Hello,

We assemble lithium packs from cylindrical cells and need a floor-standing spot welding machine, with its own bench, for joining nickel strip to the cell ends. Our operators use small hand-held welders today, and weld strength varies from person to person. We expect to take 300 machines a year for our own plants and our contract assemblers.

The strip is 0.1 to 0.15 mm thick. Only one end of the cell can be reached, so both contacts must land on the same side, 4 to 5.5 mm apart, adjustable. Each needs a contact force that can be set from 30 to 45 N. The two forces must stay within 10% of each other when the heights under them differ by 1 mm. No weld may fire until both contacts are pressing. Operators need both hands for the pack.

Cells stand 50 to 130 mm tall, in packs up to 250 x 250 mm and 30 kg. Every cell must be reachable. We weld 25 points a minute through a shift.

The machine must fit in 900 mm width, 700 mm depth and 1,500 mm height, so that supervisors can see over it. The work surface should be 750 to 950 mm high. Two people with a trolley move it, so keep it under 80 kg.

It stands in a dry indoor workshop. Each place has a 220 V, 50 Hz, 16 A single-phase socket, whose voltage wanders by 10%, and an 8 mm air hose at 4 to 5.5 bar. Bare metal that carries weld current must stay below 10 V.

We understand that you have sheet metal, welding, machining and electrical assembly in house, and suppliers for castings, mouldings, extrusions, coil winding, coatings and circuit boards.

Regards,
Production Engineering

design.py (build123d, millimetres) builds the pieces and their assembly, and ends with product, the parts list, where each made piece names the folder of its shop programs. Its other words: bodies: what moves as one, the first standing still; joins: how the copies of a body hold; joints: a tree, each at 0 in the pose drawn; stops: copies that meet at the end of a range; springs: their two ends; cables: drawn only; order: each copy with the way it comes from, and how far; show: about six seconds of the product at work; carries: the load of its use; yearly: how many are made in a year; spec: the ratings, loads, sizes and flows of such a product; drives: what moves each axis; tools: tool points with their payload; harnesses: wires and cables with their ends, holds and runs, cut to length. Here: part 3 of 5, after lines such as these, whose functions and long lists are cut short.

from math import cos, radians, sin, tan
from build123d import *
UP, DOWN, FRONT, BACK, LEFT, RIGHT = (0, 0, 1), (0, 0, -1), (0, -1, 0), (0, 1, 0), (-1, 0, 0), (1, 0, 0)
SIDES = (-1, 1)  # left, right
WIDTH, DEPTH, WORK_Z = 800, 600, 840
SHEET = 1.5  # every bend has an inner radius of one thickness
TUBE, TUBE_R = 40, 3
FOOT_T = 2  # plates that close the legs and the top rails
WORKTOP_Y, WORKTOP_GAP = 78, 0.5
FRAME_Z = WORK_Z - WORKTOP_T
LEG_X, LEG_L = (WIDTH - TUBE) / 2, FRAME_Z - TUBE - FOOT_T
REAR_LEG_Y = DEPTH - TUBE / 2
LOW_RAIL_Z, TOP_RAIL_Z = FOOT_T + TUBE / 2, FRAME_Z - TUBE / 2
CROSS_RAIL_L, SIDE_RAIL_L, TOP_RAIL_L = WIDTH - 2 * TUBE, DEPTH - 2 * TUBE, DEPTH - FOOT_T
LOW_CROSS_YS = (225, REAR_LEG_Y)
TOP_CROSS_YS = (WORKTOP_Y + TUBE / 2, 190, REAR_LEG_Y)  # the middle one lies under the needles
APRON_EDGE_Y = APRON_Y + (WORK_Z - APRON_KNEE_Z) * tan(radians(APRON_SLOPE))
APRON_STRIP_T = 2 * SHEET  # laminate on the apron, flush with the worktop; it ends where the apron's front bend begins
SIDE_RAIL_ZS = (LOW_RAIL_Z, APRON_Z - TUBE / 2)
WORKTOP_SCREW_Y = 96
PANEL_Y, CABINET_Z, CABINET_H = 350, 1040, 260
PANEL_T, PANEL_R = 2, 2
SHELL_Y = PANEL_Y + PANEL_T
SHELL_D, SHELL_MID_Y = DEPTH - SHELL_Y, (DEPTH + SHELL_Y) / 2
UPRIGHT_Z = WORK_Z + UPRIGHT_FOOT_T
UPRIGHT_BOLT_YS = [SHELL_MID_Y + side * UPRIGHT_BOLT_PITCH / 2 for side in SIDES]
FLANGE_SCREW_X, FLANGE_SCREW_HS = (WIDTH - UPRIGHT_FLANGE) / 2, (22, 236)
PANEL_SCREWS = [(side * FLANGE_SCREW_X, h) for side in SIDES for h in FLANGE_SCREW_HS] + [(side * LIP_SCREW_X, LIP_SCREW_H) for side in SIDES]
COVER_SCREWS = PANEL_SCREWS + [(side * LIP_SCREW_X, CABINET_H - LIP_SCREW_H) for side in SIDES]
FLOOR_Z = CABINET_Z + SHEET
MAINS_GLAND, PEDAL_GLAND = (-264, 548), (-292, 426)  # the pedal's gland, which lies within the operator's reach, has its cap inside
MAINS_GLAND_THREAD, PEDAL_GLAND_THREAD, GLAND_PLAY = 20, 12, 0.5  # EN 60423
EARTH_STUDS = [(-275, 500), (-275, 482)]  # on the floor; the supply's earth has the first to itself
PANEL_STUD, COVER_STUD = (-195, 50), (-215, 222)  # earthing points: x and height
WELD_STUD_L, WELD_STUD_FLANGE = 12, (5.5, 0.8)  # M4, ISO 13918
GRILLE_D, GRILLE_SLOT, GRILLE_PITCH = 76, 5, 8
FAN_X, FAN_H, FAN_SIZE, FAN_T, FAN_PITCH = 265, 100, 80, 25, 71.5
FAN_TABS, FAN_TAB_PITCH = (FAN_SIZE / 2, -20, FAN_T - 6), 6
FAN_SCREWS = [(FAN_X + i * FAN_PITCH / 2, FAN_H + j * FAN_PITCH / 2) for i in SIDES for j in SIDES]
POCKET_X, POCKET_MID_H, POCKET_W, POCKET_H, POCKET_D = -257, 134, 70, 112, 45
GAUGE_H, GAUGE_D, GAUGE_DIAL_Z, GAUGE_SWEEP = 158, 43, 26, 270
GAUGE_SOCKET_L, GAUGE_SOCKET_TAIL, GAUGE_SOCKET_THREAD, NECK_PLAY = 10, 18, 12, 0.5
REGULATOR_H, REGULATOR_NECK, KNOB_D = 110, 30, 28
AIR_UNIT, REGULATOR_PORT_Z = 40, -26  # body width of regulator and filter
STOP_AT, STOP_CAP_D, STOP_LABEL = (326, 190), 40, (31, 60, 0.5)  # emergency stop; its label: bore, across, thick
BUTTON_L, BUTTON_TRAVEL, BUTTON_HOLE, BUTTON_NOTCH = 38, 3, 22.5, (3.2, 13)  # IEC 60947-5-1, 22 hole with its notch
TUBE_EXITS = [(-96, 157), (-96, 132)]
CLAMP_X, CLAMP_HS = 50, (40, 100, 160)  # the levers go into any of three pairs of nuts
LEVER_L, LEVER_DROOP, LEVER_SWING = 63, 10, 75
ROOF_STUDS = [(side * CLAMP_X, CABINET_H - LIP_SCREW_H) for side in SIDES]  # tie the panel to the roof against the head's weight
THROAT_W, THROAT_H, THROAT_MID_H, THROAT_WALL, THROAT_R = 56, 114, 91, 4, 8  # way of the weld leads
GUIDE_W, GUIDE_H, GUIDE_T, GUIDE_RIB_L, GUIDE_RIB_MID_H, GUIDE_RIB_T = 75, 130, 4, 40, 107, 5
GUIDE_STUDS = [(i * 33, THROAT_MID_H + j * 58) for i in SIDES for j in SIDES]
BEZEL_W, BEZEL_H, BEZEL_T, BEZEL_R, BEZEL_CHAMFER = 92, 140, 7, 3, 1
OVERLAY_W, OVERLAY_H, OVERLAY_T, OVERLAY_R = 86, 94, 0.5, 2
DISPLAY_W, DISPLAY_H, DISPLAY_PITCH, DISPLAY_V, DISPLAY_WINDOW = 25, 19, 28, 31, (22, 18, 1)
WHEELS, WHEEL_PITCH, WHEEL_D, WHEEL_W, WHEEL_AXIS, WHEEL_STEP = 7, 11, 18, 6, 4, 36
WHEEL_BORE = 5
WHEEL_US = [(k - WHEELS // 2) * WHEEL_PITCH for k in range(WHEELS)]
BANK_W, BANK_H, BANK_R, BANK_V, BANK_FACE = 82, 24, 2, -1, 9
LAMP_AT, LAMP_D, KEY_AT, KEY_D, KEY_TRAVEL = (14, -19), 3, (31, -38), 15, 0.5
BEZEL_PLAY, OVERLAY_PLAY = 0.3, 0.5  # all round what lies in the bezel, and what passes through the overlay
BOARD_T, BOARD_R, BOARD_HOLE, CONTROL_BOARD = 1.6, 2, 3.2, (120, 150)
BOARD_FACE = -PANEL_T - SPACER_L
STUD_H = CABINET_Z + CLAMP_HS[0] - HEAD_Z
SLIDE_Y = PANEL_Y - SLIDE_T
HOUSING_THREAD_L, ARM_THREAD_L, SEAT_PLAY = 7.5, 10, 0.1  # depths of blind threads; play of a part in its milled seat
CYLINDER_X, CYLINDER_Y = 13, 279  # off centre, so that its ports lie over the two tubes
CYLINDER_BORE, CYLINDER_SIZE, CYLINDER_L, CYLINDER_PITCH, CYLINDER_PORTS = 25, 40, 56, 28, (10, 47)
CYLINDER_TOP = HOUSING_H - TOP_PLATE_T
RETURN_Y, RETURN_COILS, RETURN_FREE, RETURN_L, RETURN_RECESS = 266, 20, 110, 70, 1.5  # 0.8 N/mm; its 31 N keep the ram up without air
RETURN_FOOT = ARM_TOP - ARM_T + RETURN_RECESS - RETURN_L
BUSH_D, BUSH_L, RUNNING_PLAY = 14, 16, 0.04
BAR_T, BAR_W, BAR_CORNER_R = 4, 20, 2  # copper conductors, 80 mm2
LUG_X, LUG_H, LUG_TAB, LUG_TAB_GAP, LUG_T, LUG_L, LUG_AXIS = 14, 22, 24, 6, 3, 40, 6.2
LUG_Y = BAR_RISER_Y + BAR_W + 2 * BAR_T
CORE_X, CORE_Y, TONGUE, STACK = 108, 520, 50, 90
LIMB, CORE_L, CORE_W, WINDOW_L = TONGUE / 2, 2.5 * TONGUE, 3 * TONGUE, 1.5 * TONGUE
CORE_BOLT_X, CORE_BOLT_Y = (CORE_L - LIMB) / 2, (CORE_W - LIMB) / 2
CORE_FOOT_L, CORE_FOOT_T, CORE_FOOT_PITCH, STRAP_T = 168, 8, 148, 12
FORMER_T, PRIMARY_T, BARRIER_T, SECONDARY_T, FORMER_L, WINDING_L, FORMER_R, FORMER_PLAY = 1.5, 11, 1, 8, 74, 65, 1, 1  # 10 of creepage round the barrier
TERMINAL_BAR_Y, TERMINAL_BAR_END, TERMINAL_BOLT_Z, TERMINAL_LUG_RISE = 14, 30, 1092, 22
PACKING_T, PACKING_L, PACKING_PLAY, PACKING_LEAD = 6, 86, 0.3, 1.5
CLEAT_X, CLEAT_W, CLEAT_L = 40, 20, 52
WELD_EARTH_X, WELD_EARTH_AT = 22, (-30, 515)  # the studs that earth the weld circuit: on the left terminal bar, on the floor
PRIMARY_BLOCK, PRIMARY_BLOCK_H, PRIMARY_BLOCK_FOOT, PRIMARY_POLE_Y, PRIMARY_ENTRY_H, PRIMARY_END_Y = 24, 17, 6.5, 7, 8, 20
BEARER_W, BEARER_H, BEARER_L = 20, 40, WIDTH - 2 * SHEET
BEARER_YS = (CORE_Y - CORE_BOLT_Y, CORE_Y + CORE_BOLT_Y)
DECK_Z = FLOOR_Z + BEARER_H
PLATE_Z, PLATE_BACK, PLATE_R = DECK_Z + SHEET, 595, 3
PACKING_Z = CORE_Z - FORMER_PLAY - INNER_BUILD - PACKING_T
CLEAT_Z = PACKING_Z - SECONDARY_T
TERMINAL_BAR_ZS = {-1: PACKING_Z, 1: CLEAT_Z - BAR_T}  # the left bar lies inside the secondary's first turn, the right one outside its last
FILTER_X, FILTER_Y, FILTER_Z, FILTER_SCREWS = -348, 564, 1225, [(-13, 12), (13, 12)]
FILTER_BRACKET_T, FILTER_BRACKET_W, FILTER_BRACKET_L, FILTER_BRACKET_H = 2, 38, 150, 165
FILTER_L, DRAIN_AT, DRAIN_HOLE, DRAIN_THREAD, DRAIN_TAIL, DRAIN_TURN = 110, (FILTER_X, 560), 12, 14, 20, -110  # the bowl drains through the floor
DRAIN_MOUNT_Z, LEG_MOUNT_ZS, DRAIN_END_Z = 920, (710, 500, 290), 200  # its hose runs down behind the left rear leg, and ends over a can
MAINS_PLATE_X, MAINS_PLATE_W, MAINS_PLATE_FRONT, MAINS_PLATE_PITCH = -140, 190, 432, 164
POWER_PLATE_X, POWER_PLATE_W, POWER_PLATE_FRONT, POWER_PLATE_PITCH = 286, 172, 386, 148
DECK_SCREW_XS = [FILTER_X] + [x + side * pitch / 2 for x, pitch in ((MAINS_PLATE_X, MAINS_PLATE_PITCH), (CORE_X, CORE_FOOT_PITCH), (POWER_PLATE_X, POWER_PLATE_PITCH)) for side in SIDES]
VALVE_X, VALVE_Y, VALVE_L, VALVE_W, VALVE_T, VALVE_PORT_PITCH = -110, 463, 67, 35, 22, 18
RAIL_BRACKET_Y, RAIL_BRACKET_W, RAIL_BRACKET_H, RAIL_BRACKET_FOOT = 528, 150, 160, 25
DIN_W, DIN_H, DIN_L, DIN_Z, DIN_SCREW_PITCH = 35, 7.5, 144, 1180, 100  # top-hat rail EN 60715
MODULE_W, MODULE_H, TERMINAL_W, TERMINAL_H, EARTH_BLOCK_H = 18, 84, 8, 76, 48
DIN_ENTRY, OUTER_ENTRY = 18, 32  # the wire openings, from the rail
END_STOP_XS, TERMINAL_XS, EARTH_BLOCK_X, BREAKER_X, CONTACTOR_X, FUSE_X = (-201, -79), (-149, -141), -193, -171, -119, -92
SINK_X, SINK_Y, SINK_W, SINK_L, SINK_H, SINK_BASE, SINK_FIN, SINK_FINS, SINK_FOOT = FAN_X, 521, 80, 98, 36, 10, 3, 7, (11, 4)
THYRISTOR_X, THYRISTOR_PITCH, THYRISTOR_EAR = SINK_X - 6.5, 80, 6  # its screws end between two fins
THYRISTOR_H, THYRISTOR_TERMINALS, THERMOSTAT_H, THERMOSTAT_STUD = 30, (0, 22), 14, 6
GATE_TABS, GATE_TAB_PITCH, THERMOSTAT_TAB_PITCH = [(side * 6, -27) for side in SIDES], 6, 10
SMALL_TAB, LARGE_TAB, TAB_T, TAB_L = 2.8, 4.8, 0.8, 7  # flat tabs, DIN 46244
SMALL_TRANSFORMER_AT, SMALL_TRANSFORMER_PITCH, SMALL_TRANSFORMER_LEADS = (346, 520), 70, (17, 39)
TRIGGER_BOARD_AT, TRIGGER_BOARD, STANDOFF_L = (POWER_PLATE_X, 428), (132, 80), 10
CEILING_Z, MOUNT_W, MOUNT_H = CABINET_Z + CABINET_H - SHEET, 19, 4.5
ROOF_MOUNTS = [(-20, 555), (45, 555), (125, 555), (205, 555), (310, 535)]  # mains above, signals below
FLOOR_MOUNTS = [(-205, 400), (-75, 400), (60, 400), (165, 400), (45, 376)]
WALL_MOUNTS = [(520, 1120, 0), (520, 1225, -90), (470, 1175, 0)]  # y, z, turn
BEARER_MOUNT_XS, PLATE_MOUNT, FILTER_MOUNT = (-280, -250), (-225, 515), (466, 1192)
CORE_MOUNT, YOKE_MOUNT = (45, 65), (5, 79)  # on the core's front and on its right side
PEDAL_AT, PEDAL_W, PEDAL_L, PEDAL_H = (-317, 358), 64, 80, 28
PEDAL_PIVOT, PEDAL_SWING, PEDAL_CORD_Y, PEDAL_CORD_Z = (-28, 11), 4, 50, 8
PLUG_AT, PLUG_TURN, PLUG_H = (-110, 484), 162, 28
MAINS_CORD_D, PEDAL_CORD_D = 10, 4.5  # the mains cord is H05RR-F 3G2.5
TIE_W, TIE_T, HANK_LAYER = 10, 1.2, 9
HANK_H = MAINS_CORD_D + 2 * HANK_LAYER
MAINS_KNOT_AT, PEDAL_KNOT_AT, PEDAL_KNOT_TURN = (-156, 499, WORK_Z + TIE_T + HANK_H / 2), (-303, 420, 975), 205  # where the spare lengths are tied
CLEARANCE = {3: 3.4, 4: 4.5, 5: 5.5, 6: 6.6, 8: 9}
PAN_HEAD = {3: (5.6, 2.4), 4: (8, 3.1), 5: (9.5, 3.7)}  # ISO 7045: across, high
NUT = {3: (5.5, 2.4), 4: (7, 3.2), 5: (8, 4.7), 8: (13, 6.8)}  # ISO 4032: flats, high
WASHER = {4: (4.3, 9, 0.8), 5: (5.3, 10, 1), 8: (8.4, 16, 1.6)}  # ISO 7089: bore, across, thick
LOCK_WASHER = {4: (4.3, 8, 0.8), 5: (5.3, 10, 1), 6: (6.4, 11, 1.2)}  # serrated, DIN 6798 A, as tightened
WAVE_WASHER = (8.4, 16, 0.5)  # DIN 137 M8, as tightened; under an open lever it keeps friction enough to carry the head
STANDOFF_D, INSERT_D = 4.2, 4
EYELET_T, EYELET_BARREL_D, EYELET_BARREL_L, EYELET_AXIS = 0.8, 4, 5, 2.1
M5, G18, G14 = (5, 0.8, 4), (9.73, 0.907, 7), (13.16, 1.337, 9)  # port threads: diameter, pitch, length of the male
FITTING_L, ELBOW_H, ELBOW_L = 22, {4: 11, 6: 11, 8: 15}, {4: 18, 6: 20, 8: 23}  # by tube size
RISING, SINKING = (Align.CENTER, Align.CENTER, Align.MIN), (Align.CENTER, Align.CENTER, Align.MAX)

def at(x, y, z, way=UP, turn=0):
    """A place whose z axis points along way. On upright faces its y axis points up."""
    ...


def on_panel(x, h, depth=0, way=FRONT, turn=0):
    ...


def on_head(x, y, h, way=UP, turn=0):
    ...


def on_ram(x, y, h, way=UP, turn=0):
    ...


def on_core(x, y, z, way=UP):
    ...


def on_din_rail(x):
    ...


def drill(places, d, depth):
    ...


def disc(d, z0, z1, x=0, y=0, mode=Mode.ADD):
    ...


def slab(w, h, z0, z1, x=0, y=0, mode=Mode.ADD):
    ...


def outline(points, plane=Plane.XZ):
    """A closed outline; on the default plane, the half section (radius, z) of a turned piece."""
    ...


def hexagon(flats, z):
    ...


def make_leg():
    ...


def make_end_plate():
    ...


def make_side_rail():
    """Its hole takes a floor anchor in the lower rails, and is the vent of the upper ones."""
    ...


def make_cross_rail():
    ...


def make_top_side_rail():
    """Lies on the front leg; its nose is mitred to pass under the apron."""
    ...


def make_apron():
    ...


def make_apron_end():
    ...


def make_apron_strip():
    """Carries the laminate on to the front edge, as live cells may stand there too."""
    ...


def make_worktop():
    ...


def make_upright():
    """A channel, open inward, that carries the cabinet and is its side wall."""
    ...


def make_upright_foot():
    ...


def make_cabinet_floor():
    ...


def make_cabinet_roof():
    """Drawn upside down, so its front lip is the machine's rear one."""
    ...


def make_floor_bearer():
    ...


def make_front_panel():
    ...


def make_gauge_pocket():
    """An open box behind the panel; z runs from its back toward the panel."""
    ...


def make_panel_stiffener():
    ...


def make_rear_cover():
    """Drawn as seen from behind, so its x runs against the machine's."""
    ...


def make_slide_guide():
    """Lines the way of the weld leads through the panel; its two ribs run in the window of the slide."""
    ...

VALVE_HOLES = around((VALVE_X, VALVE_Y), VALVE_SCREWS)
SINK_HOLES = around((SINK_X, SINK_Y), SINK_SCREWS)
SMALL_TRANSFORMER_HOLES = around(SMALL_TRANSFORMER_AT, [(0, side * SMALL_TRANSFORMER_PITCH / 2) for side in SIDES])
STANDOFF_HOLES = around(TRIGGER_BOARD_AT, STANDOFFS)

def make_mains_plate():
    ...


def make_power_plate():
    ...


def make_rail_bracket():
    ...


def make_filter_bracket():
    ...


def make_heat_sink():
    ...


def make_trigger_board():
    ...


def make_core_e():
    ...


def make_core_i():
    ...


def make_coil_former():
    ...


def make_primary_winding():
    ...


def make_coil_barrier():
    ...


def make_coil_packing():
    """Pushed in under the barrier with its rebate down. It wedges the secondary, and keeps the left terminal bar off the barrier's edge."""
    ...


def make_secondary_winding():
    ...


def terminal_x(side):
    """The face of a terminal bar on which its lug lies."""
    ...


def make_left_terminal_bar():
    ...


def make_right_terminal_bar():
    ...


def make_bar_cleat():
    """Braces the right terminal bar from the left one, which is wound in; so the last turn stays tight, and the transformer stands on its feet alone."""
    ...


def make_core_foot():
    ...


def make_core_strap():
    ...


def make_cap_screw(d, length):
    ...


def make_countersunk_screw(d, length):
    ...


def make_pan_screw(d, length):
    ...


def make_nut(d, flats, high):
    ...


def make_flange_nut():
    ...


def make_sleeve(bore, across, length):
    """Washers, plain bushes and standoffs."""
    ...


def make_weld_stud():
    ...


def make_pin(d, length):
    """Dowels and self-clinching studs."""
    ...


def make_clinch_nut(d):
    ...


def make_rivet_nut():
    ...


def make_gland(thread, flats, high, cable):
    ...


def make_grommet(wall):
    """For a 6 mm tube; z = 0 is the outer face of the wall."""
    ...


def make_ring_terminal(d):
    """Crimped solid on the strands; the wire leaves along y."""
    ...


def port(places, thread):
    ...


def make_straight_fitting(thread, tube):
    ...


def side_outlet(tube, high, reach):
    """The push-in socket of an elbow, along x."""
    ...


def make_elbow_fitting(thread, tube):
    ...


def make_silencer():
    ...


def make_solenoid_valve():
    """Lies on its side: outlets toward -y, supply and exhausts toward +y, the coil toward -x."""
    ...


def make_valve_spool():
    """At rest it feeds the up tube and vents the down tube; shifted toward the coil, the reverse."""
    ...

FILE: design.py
def make_air_filter():
    """Water separator with its ports along y. Its bowl empties through a push-in 6 whenever the air is off."""
    with BuildPart() as unit:
        slab(AIR_UNIT, AIR_UNIT, -17, 17)
        revolve(outline([(0, -FILTER_L), (5.5, -FILTER_L), (5.5, -104), (7, -104), (7, -95), (12, -92), (17, -82), (17, -17), (0, -17)]), Axis.Z)
        drill([at(0, 0, -FILTER_L, DOWN)], 6, 14)
        port([at(0, side * AIR_UNIT / 2, 0, (0, side, 0)) for side in SIDES], G14)
        drill([at(0, AIR_UNIT / 2, 0, BACK)], 7, AIR_UNIT)
        drill([at(AIR_UNIT / 2, y, z, RIGHT) for y, z in FILTER_SCREWS], CLEARANCE[4], AIR_UNIT)
    return unit.part


def make_drain_union():
    """Bulkhead elbow with a push-in 6 at each end; z = 0 is the underside of its hexagon."""
    with BuildPart() as union:
        extrude(hexagon(17, 0), 4)
        disc(11, 0, ELBOW_H[6] + 5.5)
        disc(DRAIN_THREAD, -DRAIN_TAIL, 0)
        side_outlet(6, ELBOW_H[6], ELBOW_L[6])
        drill([at(0, 0, -DRAIN_TAIL, DOWN)], 6, 14)
        disc(4, -DRAIN_TAIL, ELBOW_H[6] + 2, mode=Mode.SUBTRACT)
    return union.part


def make_regulator_body():
    """z = 0 is the shoulder behind its threaded neck."""
    with BuildPart() as body:
        with BuildSketch():
            RectangleRounded(AIR_UNIT, AIR_UNIT, 5)
        extrude(amount=-42)
        revolve(outline([(0, 0), (REGULATOR_NECK / 2, 0), (REGULATOR_NECK / 2, 9), (9, 9), (9, 24), (10, 24), (10, 28), (0, 28)]), Axis.Z)
        port([at(side * AIR_UNIT / 2, 0, REGULATOR_PORT_Z, (side, 0, 0)) for side in SIDES], G14)
        port([at(0, -AIR_UNIT / 2, REGULATOR_PORT_Z, FRONT)], G18)
        drill([at(AIR_UNIT / 2, 0, REGULATOR_PORT_Z, RIGHT)], 7, AIR_UNIT)
        drill([at(0, -AIR_UNIT / 2, REGULATOR_PORT_Z, FRONT)], 3, AIR_UNIT / 2)
    return body.part


def make_regulator_knob():
    r = KNOB_D / 2
    with BuildPart() as knob:
        revolve(outline([(9.1, 9.1), (r, 9.1), (r, 35), (r - 2, 37), (0, 37), (0, 28.1), (10.1, 28.1), (10.1, 23.9), (9.1, 23.9)]), Axis.Z)
        with BuildSketch(Plane.XY.offset(16)), PolarLocations(r + 0.6, 16):
            Circle(1.5)
        extrude(amount=21, mode=Mode.SUBTRACT)
    return knob.part


def make_regulator_nut():
    with BuildPart() as nut:
        with BuildSketch():
            RegularPolygon(18, 8, major_radius=False, rotation=22.5)
            Circle(REGULATOR_NECK / 2, mode=Mode.SUBTRACT)
        extrude(amount=6)
    return nut.part


def make_gauge_socket():
    """Bulkhead connector: G1/8 port in front, M12 x 1 body with a push-in 4 behind."""
    with BuildPart() as socket:
        extrude(hexagon(17, 0), GAUGE_SOCKET_L)
        disc(GAUGE_SOCKET_THREAD, -GAUGE_SOCKET_TAIL, 0)
        port([(0, 0, GAUGE_SOCKET_L)], G18)
        drill([at(0, 0, -GAUGE_SOCKET_TAIL, DOWN)], 4, 14)
        Hole(1.25)
    return socket.part


def make_gauge_case():
    r, rim = GAUGE_D / 2, GAUGE_DIAL_Z + 6
    with BuildPart() as case:
        revolve(outline([(0, -G18[2]), (G18[0] / 2, -G18[2]), (G18[0] / 2, 8), (r - 1, 8), (r, 9), (r, rim - 1), (r - 1, rim),
                         (r - 3, rim), (r - 3, rim - 1), (r - 2, rim - 1), (r - 2, rim - 2), (r - 3, rim - 2),
                         (r - 3, GAUGE_DIAL_Z), (0.75, GAUGE_DIAL_Z), (0.75, GAUGE_DIAL_Z + 2.1),
                         (1.2, GAUGE_DIAL_Z + 2.1), (1.2, GAUGE_DIAL_Z + 2.6), (0, GAUGE_DIAL_Z + 2.6)]), Axis.Z)
        slab(12, 12, 0, 8)
    return case.part


def make_gauge_dial():
    r = GAUGE_D / 2 - 3
    with BuildPart() as dial:
        Cylinder(r, 1, align=RISING)
        Hole(0.75)
        with BuildSketch(Plane.XY.offset(1)):
            for count, length in ((21, 2), (6, 4)):
                with PolarLocations(r - 1.5 - length / 2, count, 90 - GAUGE_SWEEP / 2, GAUGE_SWEEP, endpoint=True):
                    Rectangle(length, 0.6)
        extrude(amount=-0.3, mode=Mode.SUBTRACT)
    return dial.part


def make_gauge_pointer():
    with BuildPart() as pointer:
        with BuildSketch():
            Polygon((-7, -1.2), (15, -0.3), (15, 0.3), (-7, 1.2), align=None)
            Circle(2.5)
            Circle(0.8, mode=Mode.SUBTRACT)
        extrude(amount=0.9)
    return pointer.part


def make_gauge_glass():
    with BuildPart() as glass:
        Cylinder(GAUGE_D / 2 - 2, 1, align=RISING)
    return glass.part


# ================================================================ bought electrical units
def make_button_body():
    """22 mm push button; z = 0 is the face of the panel."""
    with BuildPart() as body:
        revolve(outline([(0, -BUTTON_L), (9.5, -BUTTON_L), (9.5, -16), (11, -16), (11, 0), (15, 0), (15, 6), (13.5, 8), (11.6, 8), (11.6, 1),
                         (4, 1), (4, -4), (6, -4), (6, -6 - BUTTON_TRAVEL), (0, -6 - BUTTON_TRAVEL)]), Axis.Z)
    return body.part


def make_button_cap():
    with BuildPart() as cap:
        revolve(outline([(0, -6), (5.9, -6), (5.9, -4), (3.95, -4), (3.95, 4.5), (11.5, 4.5), (11.5, 13), (0, 13)]), Axis.Z)
        fillet(cap.edges().filter_by(GeomType.CIRCLE).sort_by(Axis.Z)[-1], 2)
    return cap.part


def make_stop_cap():
    """The emergency stop's mushroom head, in the same body as the power button."""
    r = STOP_CAP_D / 2
    with BuildPart() as cap:
        revolve(outline([(0, -6), (5.9, -6), (5.9, -4), (3.95, -4), (3.95, 4.5), (11.5, 4.5), (11.5, 12), (r, 12), (r, 24), (0, 24)]), Axis.Z)
        fillet(cap.edges().filter_by(GeomType.CIRCLE).sort_by(Axis.Z)[-1], 4)
    return cap.part


def make_display():
    """Two seven-segment digits on a socket strip."""
    top = BEZEL_T - OVERLAY_T - BOARD_FACE - 0.2
    with BuildPart() as display:
        slab(DISPLAY_W - 2, DISPLAY_H - 2, 0, top - 8)
        slab(DISPLAY_W, DISPLAY_H, top - 8, top)
        with BuildSketch(Plane.XY.offset(top)), GridLocations(12, 0, 2, 1):
            with GridLocations(0, 6.5, 1, 3):
                Rectangle(5, 1.2)
            with GridLocations(6.8, 6.5, 2, 2):
                Rectangle(1.2, 5)
        extrude(amount=-0.2, mode=Mode.SUBTRACT)
    return display.part


def make_switch_bank():
    """Seven BCD thumbwheel switches between two end plates; z = 0 is the board."""
    top = BANK_FACE - BOARD_FACE
    with BuildPart() as bank:
        with BuildSketch():
            RectangleRounded(BANK_W, BANK_H, BANK_R)
        extrude(amount=top)
        with GridLocations(WHEEL_PITCH, 0, WHEELS + 1, 1):
            slab(0.5, BANK_H, top - 0.5, top, mode=Mode.SUBTRACT)
        with Locations(*[at(u, 0, WHEEL_AXIS - BOARD_FACE, RIGHT) for u in WHEEL_US]):
            Cylinder(WHEEL_D / 2 + BEZEL_PLAY, WHEEL_W + SEAT_PLAY, mode=Mode.SUBTRACT)
            Cylinder((WHEEL_BORE - RUNNING_PLAY) / 2, WHEEL_PITCH)
    return bank.part


def make_thumbwheel():
    with BuildPart() as wheel:
        with BuildSketch():
            Circle(WHEEL_D / 2)
            Circle(WHEEL_BORE / 2, mode=Mode.SUBTRACT)
            with PolarLocations(WHEEL_D / 2 + 0.4, 360 // WHEEL_STEP, WHEEL_STEP / 2):
                Circle(1.2, mode=Mode.SUBTRACT)
        extrude(amount=WHEEL_W / 2, both=True)
    return wheel.part


def make_lamp():
    top = BEZEL_T - BOARD_FACE + 1.5
    with BuildPart() as lamp:
        disc(4.4, 0, top - 4.5)
        disc(LAMP_D, 0, top)
        fillet(lamp.edges().sort_by(Axis.Z)[-1], 1.4)
    return lamp.part


def make_key_switch():
    with BuildPart() as switch:
        slab(12, 12, 0, 4)
        disc(8, 4, 8)
        disc(6, 1.5 - KEY_TRAVEL, 2.5, mode=Mode.SUBTRACT)
        disc(4, 2.5, 8, mode=Mode.SUBTRACT)
    return switch.part


def make_key_cap():
    top = BEZEL_T - BOARD_FACE + 2
    with BuildPart() as cap:
        revolve(outline([(0, 1.5), (2.9, 1.5), (2.9, 2.5), (1.95, 2.5), (1.95, 10), (KEY_D / 2, 10), (KEY_D / 2, top), (0, top)]), Axis.Z)
        fillet(cap.edges().filter_by(GeomType.CIRCLE).sort_by(Axis.Z)[-1], 1)
    return cap.part


def make_din_rail():
    with BuildPart() as rail:
        slab(DIN_L, 27, 0, DIN_H)
        slab(DIN_L, DIN_W, DIN_H - 1, DIN_H)
        slab(DIN_L, 25, 1, DIN_H, mode=Mode.SUBTRACT)
        drill([(side * DIN_SCREW_PITCH / 2, 0, 1) for side in SIDES], CLEARANCE[4], 1)
    return rail.part


def din_device(wide, high, shoulder, nose, poles):
    """A device that clips over the lips of the rail at z = 0, with a screw terminal above and below for each pole."""
    slab(wide, high, -4, shoulder)
    slab(wide, min(45, high / 2), shoulder, nose)
    slab(wide, DIN_W, -1, 0, mode=Mode.SUBTRACT)
    slab(wide, DIN_W - 3, -4, -1, mode=Mode.SUBTRACT)
    for pole in range(poles):
        x = (pole - (poles - 1) / 2) * wide / poles
        drill([at(x, side * high / 2, DIN_ENTRY, (0, side, 0)) for side in SIDES], 5.5, 8)
        drill([(x, side * (high / 2 - 7), shoulder) for side in SIDES], 5.5, 6)


def make_breaker():
    with BuildPart() as breaker:
        din_device(2 * MODULE_W, MODULE_H, 44, 67, 2)
        slab(2 * MODULE_W - 4, 7, 67, 74, y=6)  # toggle
    return breaker.part


def make_contactor():
    with BuildPart() as contactor:
        din_device(2 * MODULE_W, MODULE_H, 44, 60, 2)
        drill([at(0, side * MODULE_H / 2, OUTER_ENTRY, (0, side, 0)) for side in SIDES], 3.5, 6)  # coil
    return contactor.part


def make_fuse_holder():
    with BuildPart() as fuse:
        din_device(MODULE_W, MODULE_H, 40, 58, 1)
    return fuse.part


def make_terminal_block():
    """Four clamps on one bar, two at each end, so that every wire has a clamp to itself."""
    with BuildPart() as terminal:
        din_device(TERMINAL_W, TERMINAL_H, 44, 48, 1)
        drill([at(0, side * TERMINAL_H / 2, OUTER_ENTRY, (0, side, 0)) for side in SIDES], 5.5, 8)
        drill([(0, side * (TERMINAL_H / 2 - 15), 44) for side in SIDES], 5.5, 6)
    return terminal.part


def make_earth_block():
    with BuildPart() as terminal:
        din_device(TERMINAL_W, EARTH_BLOCK_H, 34, 40, 1)
    return terminal.part


def make_end_stop():
    with BuildPart() as stop:
        din_device(8, 44, 18, 28, 0)
    return stop.part


def tab_pair(place, wide, pitch):
    """Two flat tabs for push-on terminals, which stand on that place side by side along its x."""
    with Locations(place), GridLocations(pitch, 0, 2, 1):
        Box(TAB_T, wide, TAB_L, align=RISING)


def make_thyristor_module():
    with BuildPart() as module:
        slab(21, 93, 0, THYRISTOR_EAR)
        slab(21, 68, 0, THYRISTOR_H)
        drill([(0, side * THYRISTOR_PITCH / 2, THYRISTOR_EAR) for side in SIDES], CLEARANCE[5], THYRISTOR_EAR)
        drill([(0, y, THYRISTOR_H) for y in THYRISTOR_TERMINALS], 5, 11)
        for x, y in GATE_TABS:  # gate and auxiliary cathode of each thyristor
            tab_pair(at(x, y, THYRISTOR_H, UP, 90), SMALL_TAB, GATE_TAB_PITCH)
    return module.part


def make_control_transformer():
    """EI 57 in a foot frame."""
    with BuildPart() as unit:
        slab(24, 82, 0, 1)
        slab(24, 58, 0, 49)
        with BuildSketch(Plane.XY.offset(10)):
            RectangleRounded(46, 37, 6)
        extrude(amount=29)
        drill([(0, side * SMALL_TRANSFORMER_PITCH / 2, 1) for side in SIDES], CLEARANCE[4], 1)
    return unit.part


def make_primary_terminal():
    """Two poles, which the wires enter along x from both sides."""
    with BuildPart() as block:
        with BuildSketch():
            RectangleRounded(PRIMARY_BLOCK, PRIMARY_BLOCK, 2)
        extrude(amount=PRIMARY_BLOCK_H)
        drill([(0, 0, PRIMARY_BLOCK_H)], CLEARANCE[4], PRIMARY_BLOCK_H)
        drill([(0, 0, PRIMARY_BLOCK_H)], PAN_HEAD[4][0] + 0.5, PRIMARY_BLOCK_H - PRIMARY_BLOCK_FOOT)
        drill([at(i * PRIMARY_BLOCK / 2, j * PRIMARY_POLE_Y, PRIMARY_ENTRY_H, (i, 0, 0)) for i in SIDES for j in SIDES], 5, 8)
        drill([(i * PRIMARY_POLE_Y, j * PRIMARY_POLE_Y, PRIMARY_BLOCK_H) for i in SIDES for j in SIDES], 5.5, 4)  # clamp screws
    return block.part


def make_thermostat():
    with BuildPart() as thermostat:
        disc(4, -THERMOSTAT_STUD, 0)
        extrude(hexagon(17, 0), 4)
        disc(15.5, 4, THERMOSTAT_H)
        tab_pair(at(0, 0, THERMOSTAT_H), LARGE_TAB, THERMOSTAT_TAB_PITCH)
    return thermostat.part


def make_tie_mount():
    """The bundle lies over it along x; the tie passes under its bridge."""
    with BuildPart() as mount:
        slab(MOUNT_W, MOUNT_W, 0, 1.5)
        slab(10, 6, 0, MOUNT_H)
        slab(4.5, 6, 1.5, 3.2, mode=Mode.SUBTRACT)
    return mount.part


def make_fan():
    with BuildPart() as fan:
        with BuildSketch():
            RectangleRounded(FAN_SIZE, FAN_SIZE, 4)
            Circle(GRILLE_D / 2, mode=Mode.SUBTRACT)
            Circle(16)
            with GridLocations(FAN_PITCH, FAN_PITCH, 2, 2):
                Circle(CLEARANCE[4] / 2, mode=Mode.SUBTRACT)
        extrude(amount=FAN_T)
        slab(FAN_SIZE, 4, FAN_T - 3, FAN_T)
        slab(4, FAN_SIZE, FAN_T - 3, FAN_T)
        with Locations((0, 0, 11)), PolarLocations(24, 7):
            Box(23, 20, 1.2, rotation=(40, 0, 0))
        tab_pair(at(*FAN_TABS, RIGHT), SMALL_TAB, FAN_TAB_PITCH)
    return fan.part


def treadle_roof(y):
    """Height of the treadle's underside, at rest."""
    return PEDAL_H - 2 - (PEDAL_L / 2 - y) * tan(radians(PEDAL_SWING))


def make_pedal_base():
    """The treadle lies on its sloping nose at rest, and level on its top when pressed."""
    pivot_y, pivot_z = PEDAL_PIVOT
    top = pivot_z + (treadle_roof(pivot_y) - pivot_z) * cos(radians(PEDAL_SWING))
    front, back = 2 - PEDAL_L / 2, PEDAL_L / 2 - 4
    with BuildPart() as base:
        section = [(front, 0), (back, 0), (back, top), (pivot_y, top), (front + 3, treadle_roof(front + 3)), (front, 8)]
        extrude(outline(section, Plane.YZ), PEDAL_W / 2 - 2.2, both=True)
        with Locations(at(0, pivot_y, pivot_z, RIGHT)):
            Cylinder(2, PEDAL_W + 1)
        with Locations(at(0, back, PEDAL_CORD_Z, BACK)):
            Cone(5, 4, PEDAL_CORD_Y - back, align=RISING)
    return base.part


def make_pedal_treadle():
    half = PEDAL_L / 2
    with BuildPart() as treadle:
        extrude(outline([(-half, 5), (half, 7), (half, PEDAL_H), (-half, treadle_roof(-half) + 2)], Plane.YZ), PEDAL_W / 2, both=True)
        fillet(treadle.edges().filter_by_position(Axis.Z, 10, PEDAL_H + 1), 3)
        room = [(2 - half, 0), (half - 2, 0), (half - 2, treadle_roof(half - 2)), (2 - half, treadle_roof(2 - half))]
        extrude(outline(room, Plane.YZ), PEDAL_W / 2 - 2, both=True, mode=Mode.SUBTRACT)
        slab(12, 6, 0, 19, y=half, mode=Mode.SUBTRACT)
        drill([at(PEDAL_W / 2, *PEDAL_PIVOT, RIGHT)], 4.1, PEDAL_W)
    return treadle.part


def make_cord_tie():
    """Drawn tight round the folded mains cord, two strands wide and three layers high."""
    with BuildPart() as tie:
        with BuildSketch(Plane.YZ):
            for out, mode in ((TIE_T, Mode.ADD), (0, Mode.SUBTRACT)):
                RectangleRounded(2 * MAINS_CORD_D + 2 * out, HANK_H + 2 * out, MAINS_CORD_D / 2 + out, mode=mode)
        extrude(amount=TIE_W / 2, both=True)
    return tie.part


def make_mains_plug():
    """Lies on its side; the cord leaves at x = 0 and the blades point along -x."""
    with BuildPart() as plug:
        for x, wide, high in ((0, 13, 13), (-14, 16, 16), (-26, 34, PLUG_H), (-42, 36, PLUG_H)):
            with BuildSketch(Plane.YZ.offset(x)):
                RectangleRounded(wide, high, 5)
        loft(ruled=True)
        for y, z, turn in ((0, 7, 0), (-8, -5, -30), (8, -5, 30)):
            with Locations(at(-42, y, z, LEFT, turn)):
                Box(1.8, 8, 18, align=RISING)
    return plug.part


# ================================================================ places that several pieces and lines share
POCKET_BACK = POCKET_D + SHEET
GAUGE = on_panel(POCKET_X, GAUGE_H, POCKET_D - GAUGE_SOCKET_L)
REGULATOR_PORTS = [on_panel(POCKET_X + side * AIR_UNIT / 2, REGULATOR_H, POCKET_BACK - REGULATOR_PORT_Z, (side, 0, 0)) for side in SIDES]
GAUGE_PORT = on_panel(POCKET_X, REGULATOR_H - AIR_UNIT / 2, POCKET_BACK - REGULATOR_PORT_Z, DOWN, -90)
FILTER, DRAIN = at(FILTER_X, FILTER_Y, FILTER_Z), at(*DRAIN_AT, CABINET_Z, DOWN, DRAIN_TURN)
FILTER_PORTS = [FILTER * at(0, -side * AIR_UNIT / 2, 0, (0, -side, 0)) for side in SIDES]  # inlet, outlet
VALVE_Z = PLATE_Z + VALVE_T / 2
VALVE_INLET = at(VALVE_X, VALVE_Y + VALVE_W / 2, VALVE_Z, BACK, 60)
VALVE_OUTLETS = [at(VALVE_X + side * VALVE_PORT_PITCH / 2, VALVE_Y - VALVE_W / 2, VALVE_Z, FRONT, 90) for side in SIDES]
CYLINDER = on_head(CYLINDER_X, CYLINDER_Y, CYLINDER_TOP)
RETURN_SEAT = on_head(CYLINDER_X, RETURN_Y, RETURN_FOOT)
CYLINDER_INLETS = [CYLINDER * at(-CYLINDER_SIZE / 2, 0, -z, LEFT, turn) for z, turn in zip(CYLINDER_PORTS, (-68, -90))]
HEAD_LUGS = [on_ram(side * LUG_X, LUG_Y, LUG_H, BACK) for side in SIDES]
TERMINAL_BARS = [at(terminal_x(side), CORE_Y - side * TERMINAL_BAR_Y, TERMINAL_BAR_ZS[side]) for side in SIDES]
LUGS = HEAD_LUGS + [bar * at(0, 0, TERMINAL_BOLT_Z - bar.position.Z, LEFT, TERMINAL_LUG_RISE - 90) for bar in TERMINAL_BARS]
CLEAT_SCREWS = [at(CLEAT_X, CORE_Y - side * TERMINAL_BAR_Y, PACKING_Z + rise) for side, rise in zip(SIDES, (BAR_T, 0))]
CLEAT_NUTS = [place * at(0, 0, -BAR_T - SECONDARY_T, DOWN) for place in CLEAT_SCREWS]
LEVERS = [on_head(side * CLAMP_X, SLIDE_Y - WASHER[8][2] - WAVE_WASHER[2], STUD_H, FRONT, 90 - side * (90 + LEVER_DROOP)) for side in SIDES]
COIL = on_core(0, 0, (STACK - FORMER_PLAY) / 2, RIGHT)
CORE_BOLTS = [on_core(i * CORE_BOLT_X, j * CORE_BOLT_Y, STACK + STRAP_T) for i in SIDES for j in SIDES]
THYRISTOR = at(THYRISTOR_X, SINK_Y, PLATE_Z + SINK_H)
THERMOSTAT, PRIMARY_TERMINAL = [on_core(0, side * CORE_BOLT_Y, STACK + STRAP_T) for side in SIDES]
FAN = at(FAN_X, DEPTH, CABINET_Z + FAN_H, FRONT)
BONDING_STUDS = [on_panel(*PANEL_STUD, PANEL_T, BACK), at(COVER_STUD[0], DEPTH, CABINET_Z + COVER_STUD[1], FRONT)]
BONDING_RINGS = [stud * at(0, 0, WELD_STUD_FLANGE[1], UP, -90) for stud in BONDING_STUDS]
EARTH_RINGS = [at(*EARTH_STUDS[k], FLOOR_Z + z, UP, turn) for k, z, turn in ((0, 0, 0), (1, 0, -90), (1, EYELET_T, 60))]  # cord, link, panel strap
WELD_EARTH_STUDS = [at(WELD_EARTH_X, CORE_Y + TERMINAL_BAR_Y, PACKING_Z), at(*WELD_EARTH_AT, CABINET_Z)]
WELD_EARTH_RINGS = [stud * at(0, 0, t, UP, turn) for stud, t, turn in zip(WELD_EARTH_STUDS, (BAR_T, SHEET), (45, 0))]
THYRISTOR_RINGS = [THYRISTOR * at(0, y, THYRISTOR_H, UP, 90) for y in THYRISTOR_TERMINALS]
PEDAL = at(*PEDAL_AT, WORK_Z)
PLUG = at(*PLUG_AT, WORK_Z + PLUG_H / 2, UP, PLUG_TURN)
MAINS_KNOT, PEDAL_KNOT = at(*MAINS_KNOT_AT, UP, PLUG_TURN - 180), at(*PEDAL_KNOT_AT, UP, PEDAL_KNOT_TURN)

UPRIGHT_BOLTS = [(side * LEG_X, y) for side in SIDES for y in UPRIGHT_BOLT_YS]
DECK_GRIPS = [FILTER_BRACKET_T, SHEET, SHEET, CORE_FOOT_T, CORE_FOOT_T, SHEET, SHEET]
DECK_SCREWS = [at(x, y, DECK_Z + grip) for x, grip in zip(DECK_SCREW_XS, DECK_GRIPS) for y in BEARER_YS]
FILTER_BACK = FILTER_X - AIR_UNIT / 2 - FILTER_BRACKET_T
TIE_MOUNTS = {  # what each is stuck on, and where
    **{f"roof{k}": ("Cabinet roof-1", at(x, y, CEILING_Z, DOWN)) for k, (x, y) in enumerate(ROOF_MOUNTS, 1)},
    **{f"floor{k}": ("Cabinet floor-1", at(x, y, FLOOR_Z)) for k, (x, y) in enumerate(FLOOR_MOUNTS, 1)},
    **{f"wall{k}": ("Upright-2", at(WIDTH / 2 - SHEET, y, z, LEFT, turn)) for k, (y, z, turn) in enumerate(WALL_MOUNTS, 1)},
    **{f"bearer{k}": ("Floor bearer-1", at(x, BEARER_YS[0], DECK_Z, UP, -90)) for k, x in enumerate(BEARER_MOUNT_XS, 1)},
    "plate": ("Mains plate-1", at(*PLATE_MOUNT, PLATE_Z, UP, 90)),
    "filter": ("Filter bracket-1", at(FILTER_X - AIR_UNIT / 2, *FILTER_MOUNT, RIGHT, 225)),
    "core": ("Core E-1", on_core(CORE_MOUNT[0], -CORE_W / 2, CORE_MOUNT[1], FRONT)),
    "yoke": ("Core E-1", on_core(CORE_L / 2, *YOKE_MOUNT, RIGHT) * Rot(0, 0, -90)),
    "drain": ("Upright-1", at(-FLANGE_SCREW_X + SHEET, DEPTH, DRAIN_MOUNT_Z, BACK, -90)),
    **{f"leg{k}": ("Leg-3", at(-LEG_X, DEPTH, z, BACK, -90)) for k, z in enumerate(LEG_MOUNT_ZS, 1)},
}

if __name__ == "__main__":
    leg, end_plate, cross_rail = make_leg(), make_end_plate(), make_cross_rail()
    side_rail, top_side_rail, apron_end = make_side_rail(), make_top_side_rail(), make_apron_end()
    upright, upright_foot, bearer, stiffener = make_upright(), make_upright_foot(), make_floor_bearer(), make_panel_stiffener()
    rivet_nut, clinch_m4, clinch_m5 = make_rivet_nut(), make_clinch_nut(4), make_clinch_nut(5)
    panel_screw, deck_screw, housing_screw = make_pan_screw(5, 8), make_cap_screw(6, 20), make_countersunk_screw(3, 12)
    assembly = Compound(children=[
        *[at(side * LEG_X, y, FOOT_T) * leg for y in (TUBE / 2, REAR_LEG_Y) for side in SIDES],  # Leg
        *[at(side * LEG_X, y, 0) * end_plate for y in (TUBE / 2, REAR_LEG_Y) for side in SIDES],  # End plate
        *[at(side * LEG_X, TOP_RAIL_L, TOP_RAIL_Z, BACK) * end_plate for side in SIDES],  # End plate
        *[at(side * LEG_X, TUBE, z, BACK) * side_rail for z in SIDE_RAIL_ZS for side in SIDES],  # Side rail
        *[at(side * LEG_X, 0, TOP_RAIL_Z, BACK) * top_side_rail for side in SIDES],  # Top side rail
        *[at(-CROSS_RAIL_L / 2, y, LOW_RAIL_Z, RIGHT) * cross_rail for y in LOW_CROSS_YS],  # Cross rail
        *[at(-CROSS_RAIL_L / 2, y, TOP_RAIL_Z, RIGHT) * cross_rail for y in TOP_CROSS_YS],  # Cross rail
        at(0, 0, WORK_Z) * make_apron(),  # Apron-1
        *[at(side * (WIDTH + SHEET) / 2, 0, WORK_Z, RIGHT) * apron_end for side in SIDES],  # Apron end
        *[at(side * LEG_X, y, FRAME_Z) * rivet_nut for side in SIDES for y in (WORKTOP_SCREW_Y, *UPRIGHT_BOLT_YS)],  # Bench rivet nut
        at(0, WORKTOP_Y + WORKTOP_GAP, FRAME_Z) * make_worktop(),  # Worktop-1
        at(0, APRON_EDGE_Y, WORK_Z - APRON_STRIP_T) * make_apron_strip(),  # Apron strip-1
        *[at(side * LEG_X, WORKTOP_SCREW_Y, WORK_Z) * make_countersunk_screw(6, 25) for side in SIDES],  # Worktop screw

        *[at(side * WIDTH / 2, SHELL_MID_Y, UPRIGHT_Z, UP, 90 + side * 90) * upright for side in SIDES],  # Upright
        *[at(side * WIDTH / 2, SHELL_MID_Y, WORK_Z, UP, 90 + side * 90) * upright_foot for side in SIDES],  # Upright foot
        at(0, SHELL_MID_Y, CABINET_Z) * make_cabinet_floor(),  # Cabinet floor-1
        at(0, SHELL_MID_Y, CABINET_Z + CABINET_H, DOWN) * make_cabinet_roof(),  # Cabinet roof-1
        *[at(0, y, FLOOR_Z + BEARER_H / 2, RIGHT) * bearer for y in BEARER_YS],  # Floor bearer
        *[at(x, y, DECK_Z) * rivet_nut for y in BEARER_YS for x in DECK_SCREW_XS],  # Bearer rivet nut
        *[at(x, SHELL_Y + SHEET, CABINET_Z + h, BACK) * clinch_m5 for x, h in PANEL_SCREWS],  # Front clinch nut
        *[at(x, DEPTH - SHEET, CABINET_Z + h, FRONT) * clinch_m5 for x, h in COVER_SCREWS],  # Rear clinch nut
        *[at(x, y, UPRIGHT_Z) * make_sleeve(*LOCK_WASHER[6]) for x, y in UPRIGHT_BOLTS],  # Upright washer
        *[at(x, y, UPRIGHT_Z + LOCK_WASHER[6][2]) * make_cap_screw(6, 30) for x, y in UPRIGHT_BOLTS],  # Upright screw
        *[at(x, y, CABINET_Z) * make_pin(5, 16) for x, y in EARTH_STUDS],  # Earth stud
        *[place * make_ring_terminal(5) for place in EARTH_RINGS],  # Earth terminal
        *[place * at(0, 0, EYELET_T) * make_sleeve(*LOCK_WASHER[5]) for place in EARTH_RINGS[::2]],  # Earth washer
        *[place * at(0, 0, EYELET_T + LOCK_WASHER[5][2]) * make_nut(5, *NUT[5]) for place in EARTH_RINGS[::2]],  # Earth nut
        at(*MAINS_GLAND, CABINET_Z, DOWN) * make_gland(MAINS_GLAND_THREAD, 24, 27, MAINS_CORD_D),  # Mains gland-1
        at(*MAINS_GLAND, FLOOR_Z) * make_nut(MAINS_GLAND_THREAD, 26, 5),  # Mains gland nut-1
        at(*PEDAL_GLAND, FLOOR_Z) * make_gland(PEDAL_GLAND_THREAD, 15, 22, PEDAL_CORD_D),  # Pedal gland-1
        at(*PEDAL_GLAND, CABINET_Z, DOWN) * make_nut(PEDAL_GLAND_THREAD, 17, 5),  # Pedal gland nut-1
        *[place * make_tie_mount() for host, place in TIE_MOUNTS.values()],  # Tie mount
        *[place * make_weld_stud() for place in BONDING_STUDS],  # Bonding stud
        *[place * make_ring_terminal(4) for place in BONDING_RINGS],  # Bonding terminal
        *[place * at(0, 0, EYELET_T) * make_sleeve(*LOCK_WASHER[4]) for place in BONDING_RINGS],  # Bonding washer
        *[place * at(0, 0, EYELET_T + LOCK_WASHER[4][2]) * make_nut(4, *NUT[4]) for place in BONDING_RINGS],  # Bonding nut
        at(0, DEPTH, CABINET_Z, BACK) * make_rear_cover(),  # Rear cover-1
        *[at(x, DEPTH + SHEET, CABINET_Z + h, BACK) * panel_screw for x, h in COVER_SCREWS],  # Rear cover screw
        FAN * make_fan(),  # Fan-1
        *[at(x, DEPTH + SHEET, CABINET_Z + h, BACK) * make_pan_screw(4, 30) for x, h in FAN_SCREWS],  # Fan screw
        *[at(x, DEPTH - FAN_T, CABINET_Z + h, FRONT) * make_nut(4, *NUT[4]) for x, h in FAN_SCREWS],  # Fan nut

        on_core(0, 0, 0) * make_core_e(),  # Core E-1
        on_core(-CORE_BOLT_X, 0, 0) * make_core_i(),  # Core I-1
        COIL * make_coil_former(),  # Coil former-1
        COIL * make_primary_winding(),  # Primary winding-1
        COIL * make_coil_barrier(),  # Coil barrier-1
        at(CORE_X + (FORMER_L - PACKING_L) / 2, CORE_Y, PACKING_Z) * make_coil_packing(),  # Coil packing-1
        COIL * make_secondary_winding(),  # Secondary winding-1
        TERMINAL_BARS[0] * make_left_terminal_bar(),  # Left terminal bar-1
        TERMINAL_BARS[1] * make_right_terminal_bar(),  # Right terminal bar-1
        *[at(CORE_X, y, DECK_Z) * make_core_foot() for y in BEARER_YS],  # Core foot
        *[on_core(0, side * CORE_BOLT_Y, STACK) * make_core_strap() for side in SIDES],  # Core strap
        *[place * make_sleeve(*LOCK_WASHER[6]) for place in CORE_BOLTS],  # Core washer
        *[place * at(0, 0, LOCK_WASHER[6][2]) * make_cap_screw(6, 110) for place in CORE_BOLTS],  # Core screw
        THERMOSTAT * make_thermostat(),  # Thermostat-1
        PRIMARY_TERMINAL * make_primary_terminal(),  # Primary terminal-1
        PRIMARY_TERMINAL * at(0, 0, PRIMARY_BLOCK_FOOT) * make_pan_screw(4, 12),  # Primary terminal screw-1
        at(CLEAT_X, CORE_Y, CLEAT_Z, UP, 90) * make_bar_cleat(),  # Bar cleat-1
        *[place * make_sleeve(*WASHER[5]) for place in CLEAT_SCREWS + CLEAT_NUTS],  # Cleat washer
        *[place * at(0, 0, WASHER[5][2]) * make_cap_screw(5, 20) for place in CLEAT_SCREWS],  # Cleat screw
        *[place * at(0, 0, WASHER[5][2]) * make_nut(5, *NUT[5]) for place in CLEAT_NUTS],  # Cleat nut
        *[place * make_pin(5, 16) for place in WELD_EARTH_STUDS],  # Weld earth stud
        *[place * make_ring_terminal(5) for place in WELD_EARTH_RINGS],  # Weld earth terminal
        *[place * at(0, 0, EYELET_T) * make_sleeve(*LOCK_WASHER[5]) for place in WELD_EARTH_RINGS],  # Weld earth washer
        *[place * at(0, 0, EYELET_T + LOCK_WASHER[5][2]) * make_nut(5, *NUT[5]) for place in WELD_EARTH_RINGS],  # Weld earth nut
        *[place * deck_screw for place in DECK_SCREWS],  # Deck screw

        at(POWER_PLATE_X, CORE_Y, DECK_Z) * make_power_plate(),  # Power plate-1
        *[at(x, y, DECK_Z, DOWN) * clinch_m4 for x, y in SINK_HOLES + SMALL_TRANSFORMER_HOLES],  # Power plate nut
        *[at(x, y, DECK_Z) * make_sleeve(3, STANDOFF_D, STANDOFF_L) for x, y in STANDOFF_HOLES],  # Board standoff
        at(SINK_X, SINK_Y, PLATE_Z) * make_heat_sink(),  # Heat sink-1
        *[at(x, y, PLATE_Z + SINK_FOOT[1]) * make_cap_screw(4, 10) for x, y in SINK_HOLES],  # Heat sink screw
        THYRISTOR * make_thyristor_module(),  # Thyristor module-1
        *[at(THYRISTOR_X, SINK_Y + side * THYRISTOR_PITCH / 2, PLATE_Z + SINK_H + THYRISTOR_EAR) * make_cap_screw(5, 16) for side in SIDES],  # Thyristor screw
        *[place * make_ring_terminal(5) for place in THYRISTOR_RINGS],  # Thyristor terminal
        *[place * at(0, 0, EYELET_T) * make_sleeve(*LOCK_WASHER[5]) for place in THYRISTOR_RINGS],  # Terminal washer
        *[place * at(0, 0, EYELET_T + LOCK_WASHER[5][2]) * panel_screw for place in THYRISTOR_RINGS],  # Terminal screw
        at(*SMALL_TRANSFORMER_AT, PLATE_Z) * make_control_transformer(),  # Control transformer-1
        *[at(x, y, PLATE_Z + 1) * make_pan_screw(4, 8) for x, y in SMALL_TRANSFORMER_HOLES],  # Control transformer screw
        at(*TRIGGER_BOARD_AT, DECK_Z + STANDOFF_L) * make_trigger_board(),  # Trigger board-1
        *[at(x, y, DECK_Z + STANDOFF_L + BOARD_T) * make_pan_screw(3, 6) for x, y in STANDOFF_HOLES],  # Trigger board screw

        at(MAINS_PLATE_X, CORE_Y, DECK_Z) * make_mains_plate(),  # Mains plate-1
        at(MAINS_PLATE_X, RAIL_BRACKET_Y, PLATE_Z) * make_rail_bracket(),  # Rail bracket-1
        *[at(MAINS_PLATE_X + side * DIN_SCREW_PITCH / 2, RAIL_BRACKET_Y - PANEL_T, DIN_Z, FRONT) * clinch_m4 for side in SIDES],  # Rail bracket nut
        at(MAINS_PLATE_X, RAIL_BRACKET_Y, DIN_Z, BACK) * make_din_rail(),  # DIN rail-1
        *[at(MAINS_PLATE_X + side * DIN_SCREW_PITCH / 2, RAIL_BRACKET_Y + 1, DIN_Z, BACK) * make_pan_screw(4, 8) for side in SIDES],  # DIN rail screw
        on_din_rail(BREAKER_X) * make_breaker(),  # Circuit breaker-1
        on_din_rail(CONTACTOR_X) * make_contactor(),  # Contactor-1
        on_din_rail(FUSE_X) * make_fuse_holder(),  # Fuse holder-1
        *[on_din_rail(x) * make_terminal_block() for x in TERMINAL_XS],  # Terminal block
        on_din_rail(EARTH_BLOCK_X) * make_earth_block(),  # Earth block-1
        *[on_din_rail(x) * make_end_stop() for x in END_STOP_XS],  # End clamp
        *[at(x, y, DECK_Z, DOWN) * clinch_m4 for x, y in VALVE_HOLES],  # Mains plate nut
        at(VALVE_X, VALVE_Y, PLATE_Z) * make_solenoid_valve(),  # Solenoid valve-1
        at(VALVE_X, VALVE_Y, VALVE_Z, RIGHT) * make_valve_spool(),  # Valve spool-1
        *[at(x, y, PLATE_Z + VALVE_T) * make_cap_screw(4, 30) for x, y in VALVE_HOLES],  # Valve screw
        *[at(VALVE_X + side * VALVE_PORT_PITCH, VALVE_Y + VALVE_W / 2, VALVE_Z, BACK) * make_silencer() for side in SIDES],  # Silencer
        VALVE_INLET * make_elbow_fitting(G18, 8),  # Valve elbow-1
        *[place * make_elbow_fitting(G18, 6) for place in VALVE_OUTLETS],  # Outlet elbow

        at(FILTER_X, CORE_Y, DECK_Z) * make_filter_bracket(),  # Filter bracket-1
        *[at(FILTER_BACK, FILTER_Y + y, FILTER_Z + z, LEFT) * clinch_m4 for y, z in FILTER_SCREWS],  # Filter bracket nut
        FILTER * make_air_filter(),  # Air filter-1
        *[at(FILTER_X + AIR_UNIT / 2, FILTER_Y + y, FILTER_Z + z, RIGHT) * make_cap_screw(4, 45) for y, z in FILTER_SCREWS],  # Filter screw
        *[place * make_straight_fitting(G14, 8) for place in FILTER_PORTS + REGULATOR_PORTS],  # Air fitting
        DRAIN * make_drain_union(),  # Drain union-1
        at(*DRAIN_AT, FLOOR_Z) * make_nut(DRAIN_THREAD, 17, 4),  # Drain union nut-1

        on_panel(0, 0, PANEL_T) * make_front_panel(),  # Front panel-1
        on_panel(POCKET_X, POCKET_MID_H, POCKET_BACK) * make_gauge_pocket(),  # Gauge pocket-1
        *[on_panel(side * CLAMP_X, CABINET_H / 2, PANEL_T, BACK) * stiffener for side in SIDES],  # Panel stiffener
        *[on_panel(side * CLAMP_X, h, PANEL_T + SHEET, BACK, 30) * make_nut(8, 14, 6.5) for side in SIDES for h in CLAMP_HS],  # Weld nut
        *[on_panel(x, h) * panel_screw for x, h in PANEL_SCREWS],  # Panel screw
        *[on_panel(x, h, PANEL_T, BACK) * make_weld_stud() for x, h in ROOF_STUDS],  # Roof stud
        *[on_panel(x, h, PANEL_T + SHEET, BACK) * make_flange_nut() for x, h in ROOF_STUDS],  # Roof nut
        *[on_panel(x, h, 0, BACK) * make_pin(3, 10) for x, h in GUIDE_STUDS],  # Guide stud
        on_panel(0, THROAT_MID_H, PANEL_T) * make_slide_guide(),  # Slide guide-1
        *[on_panel(x, h, PANEL_T + GUIDE_T, BACK) * make_nut(3, *NUT[3]) for x, h in GUIDE_STUDS],  # Guide nut
        *[on_panel(x, h) * make_grommet(PANEL_T) for x, h in TUBE_EXITS],  # Panel grommet
        on_panel(POCKET_X, REGULATOR_H, POCKET_BACK) * make_regulator_body(),  # Regulator body-1
        on_panel(POCKET_X, REGULATOR_H, POCKET_BACK) * make_regulator_knob(),  # Regulator knob-1
        on_panel(POCKET_X, REGULATOR_H, POCKET_D) * make_regulator_nut(),  # Regulator nut-1
        GAUGE_PORT * make_elbow_fitting(G18, 4),  # Gauge elbow-1
        on_panel(POCKET_X, GAUGE_H, POCKET_D) * make_gauge_socket(),  # Gauge connector-1
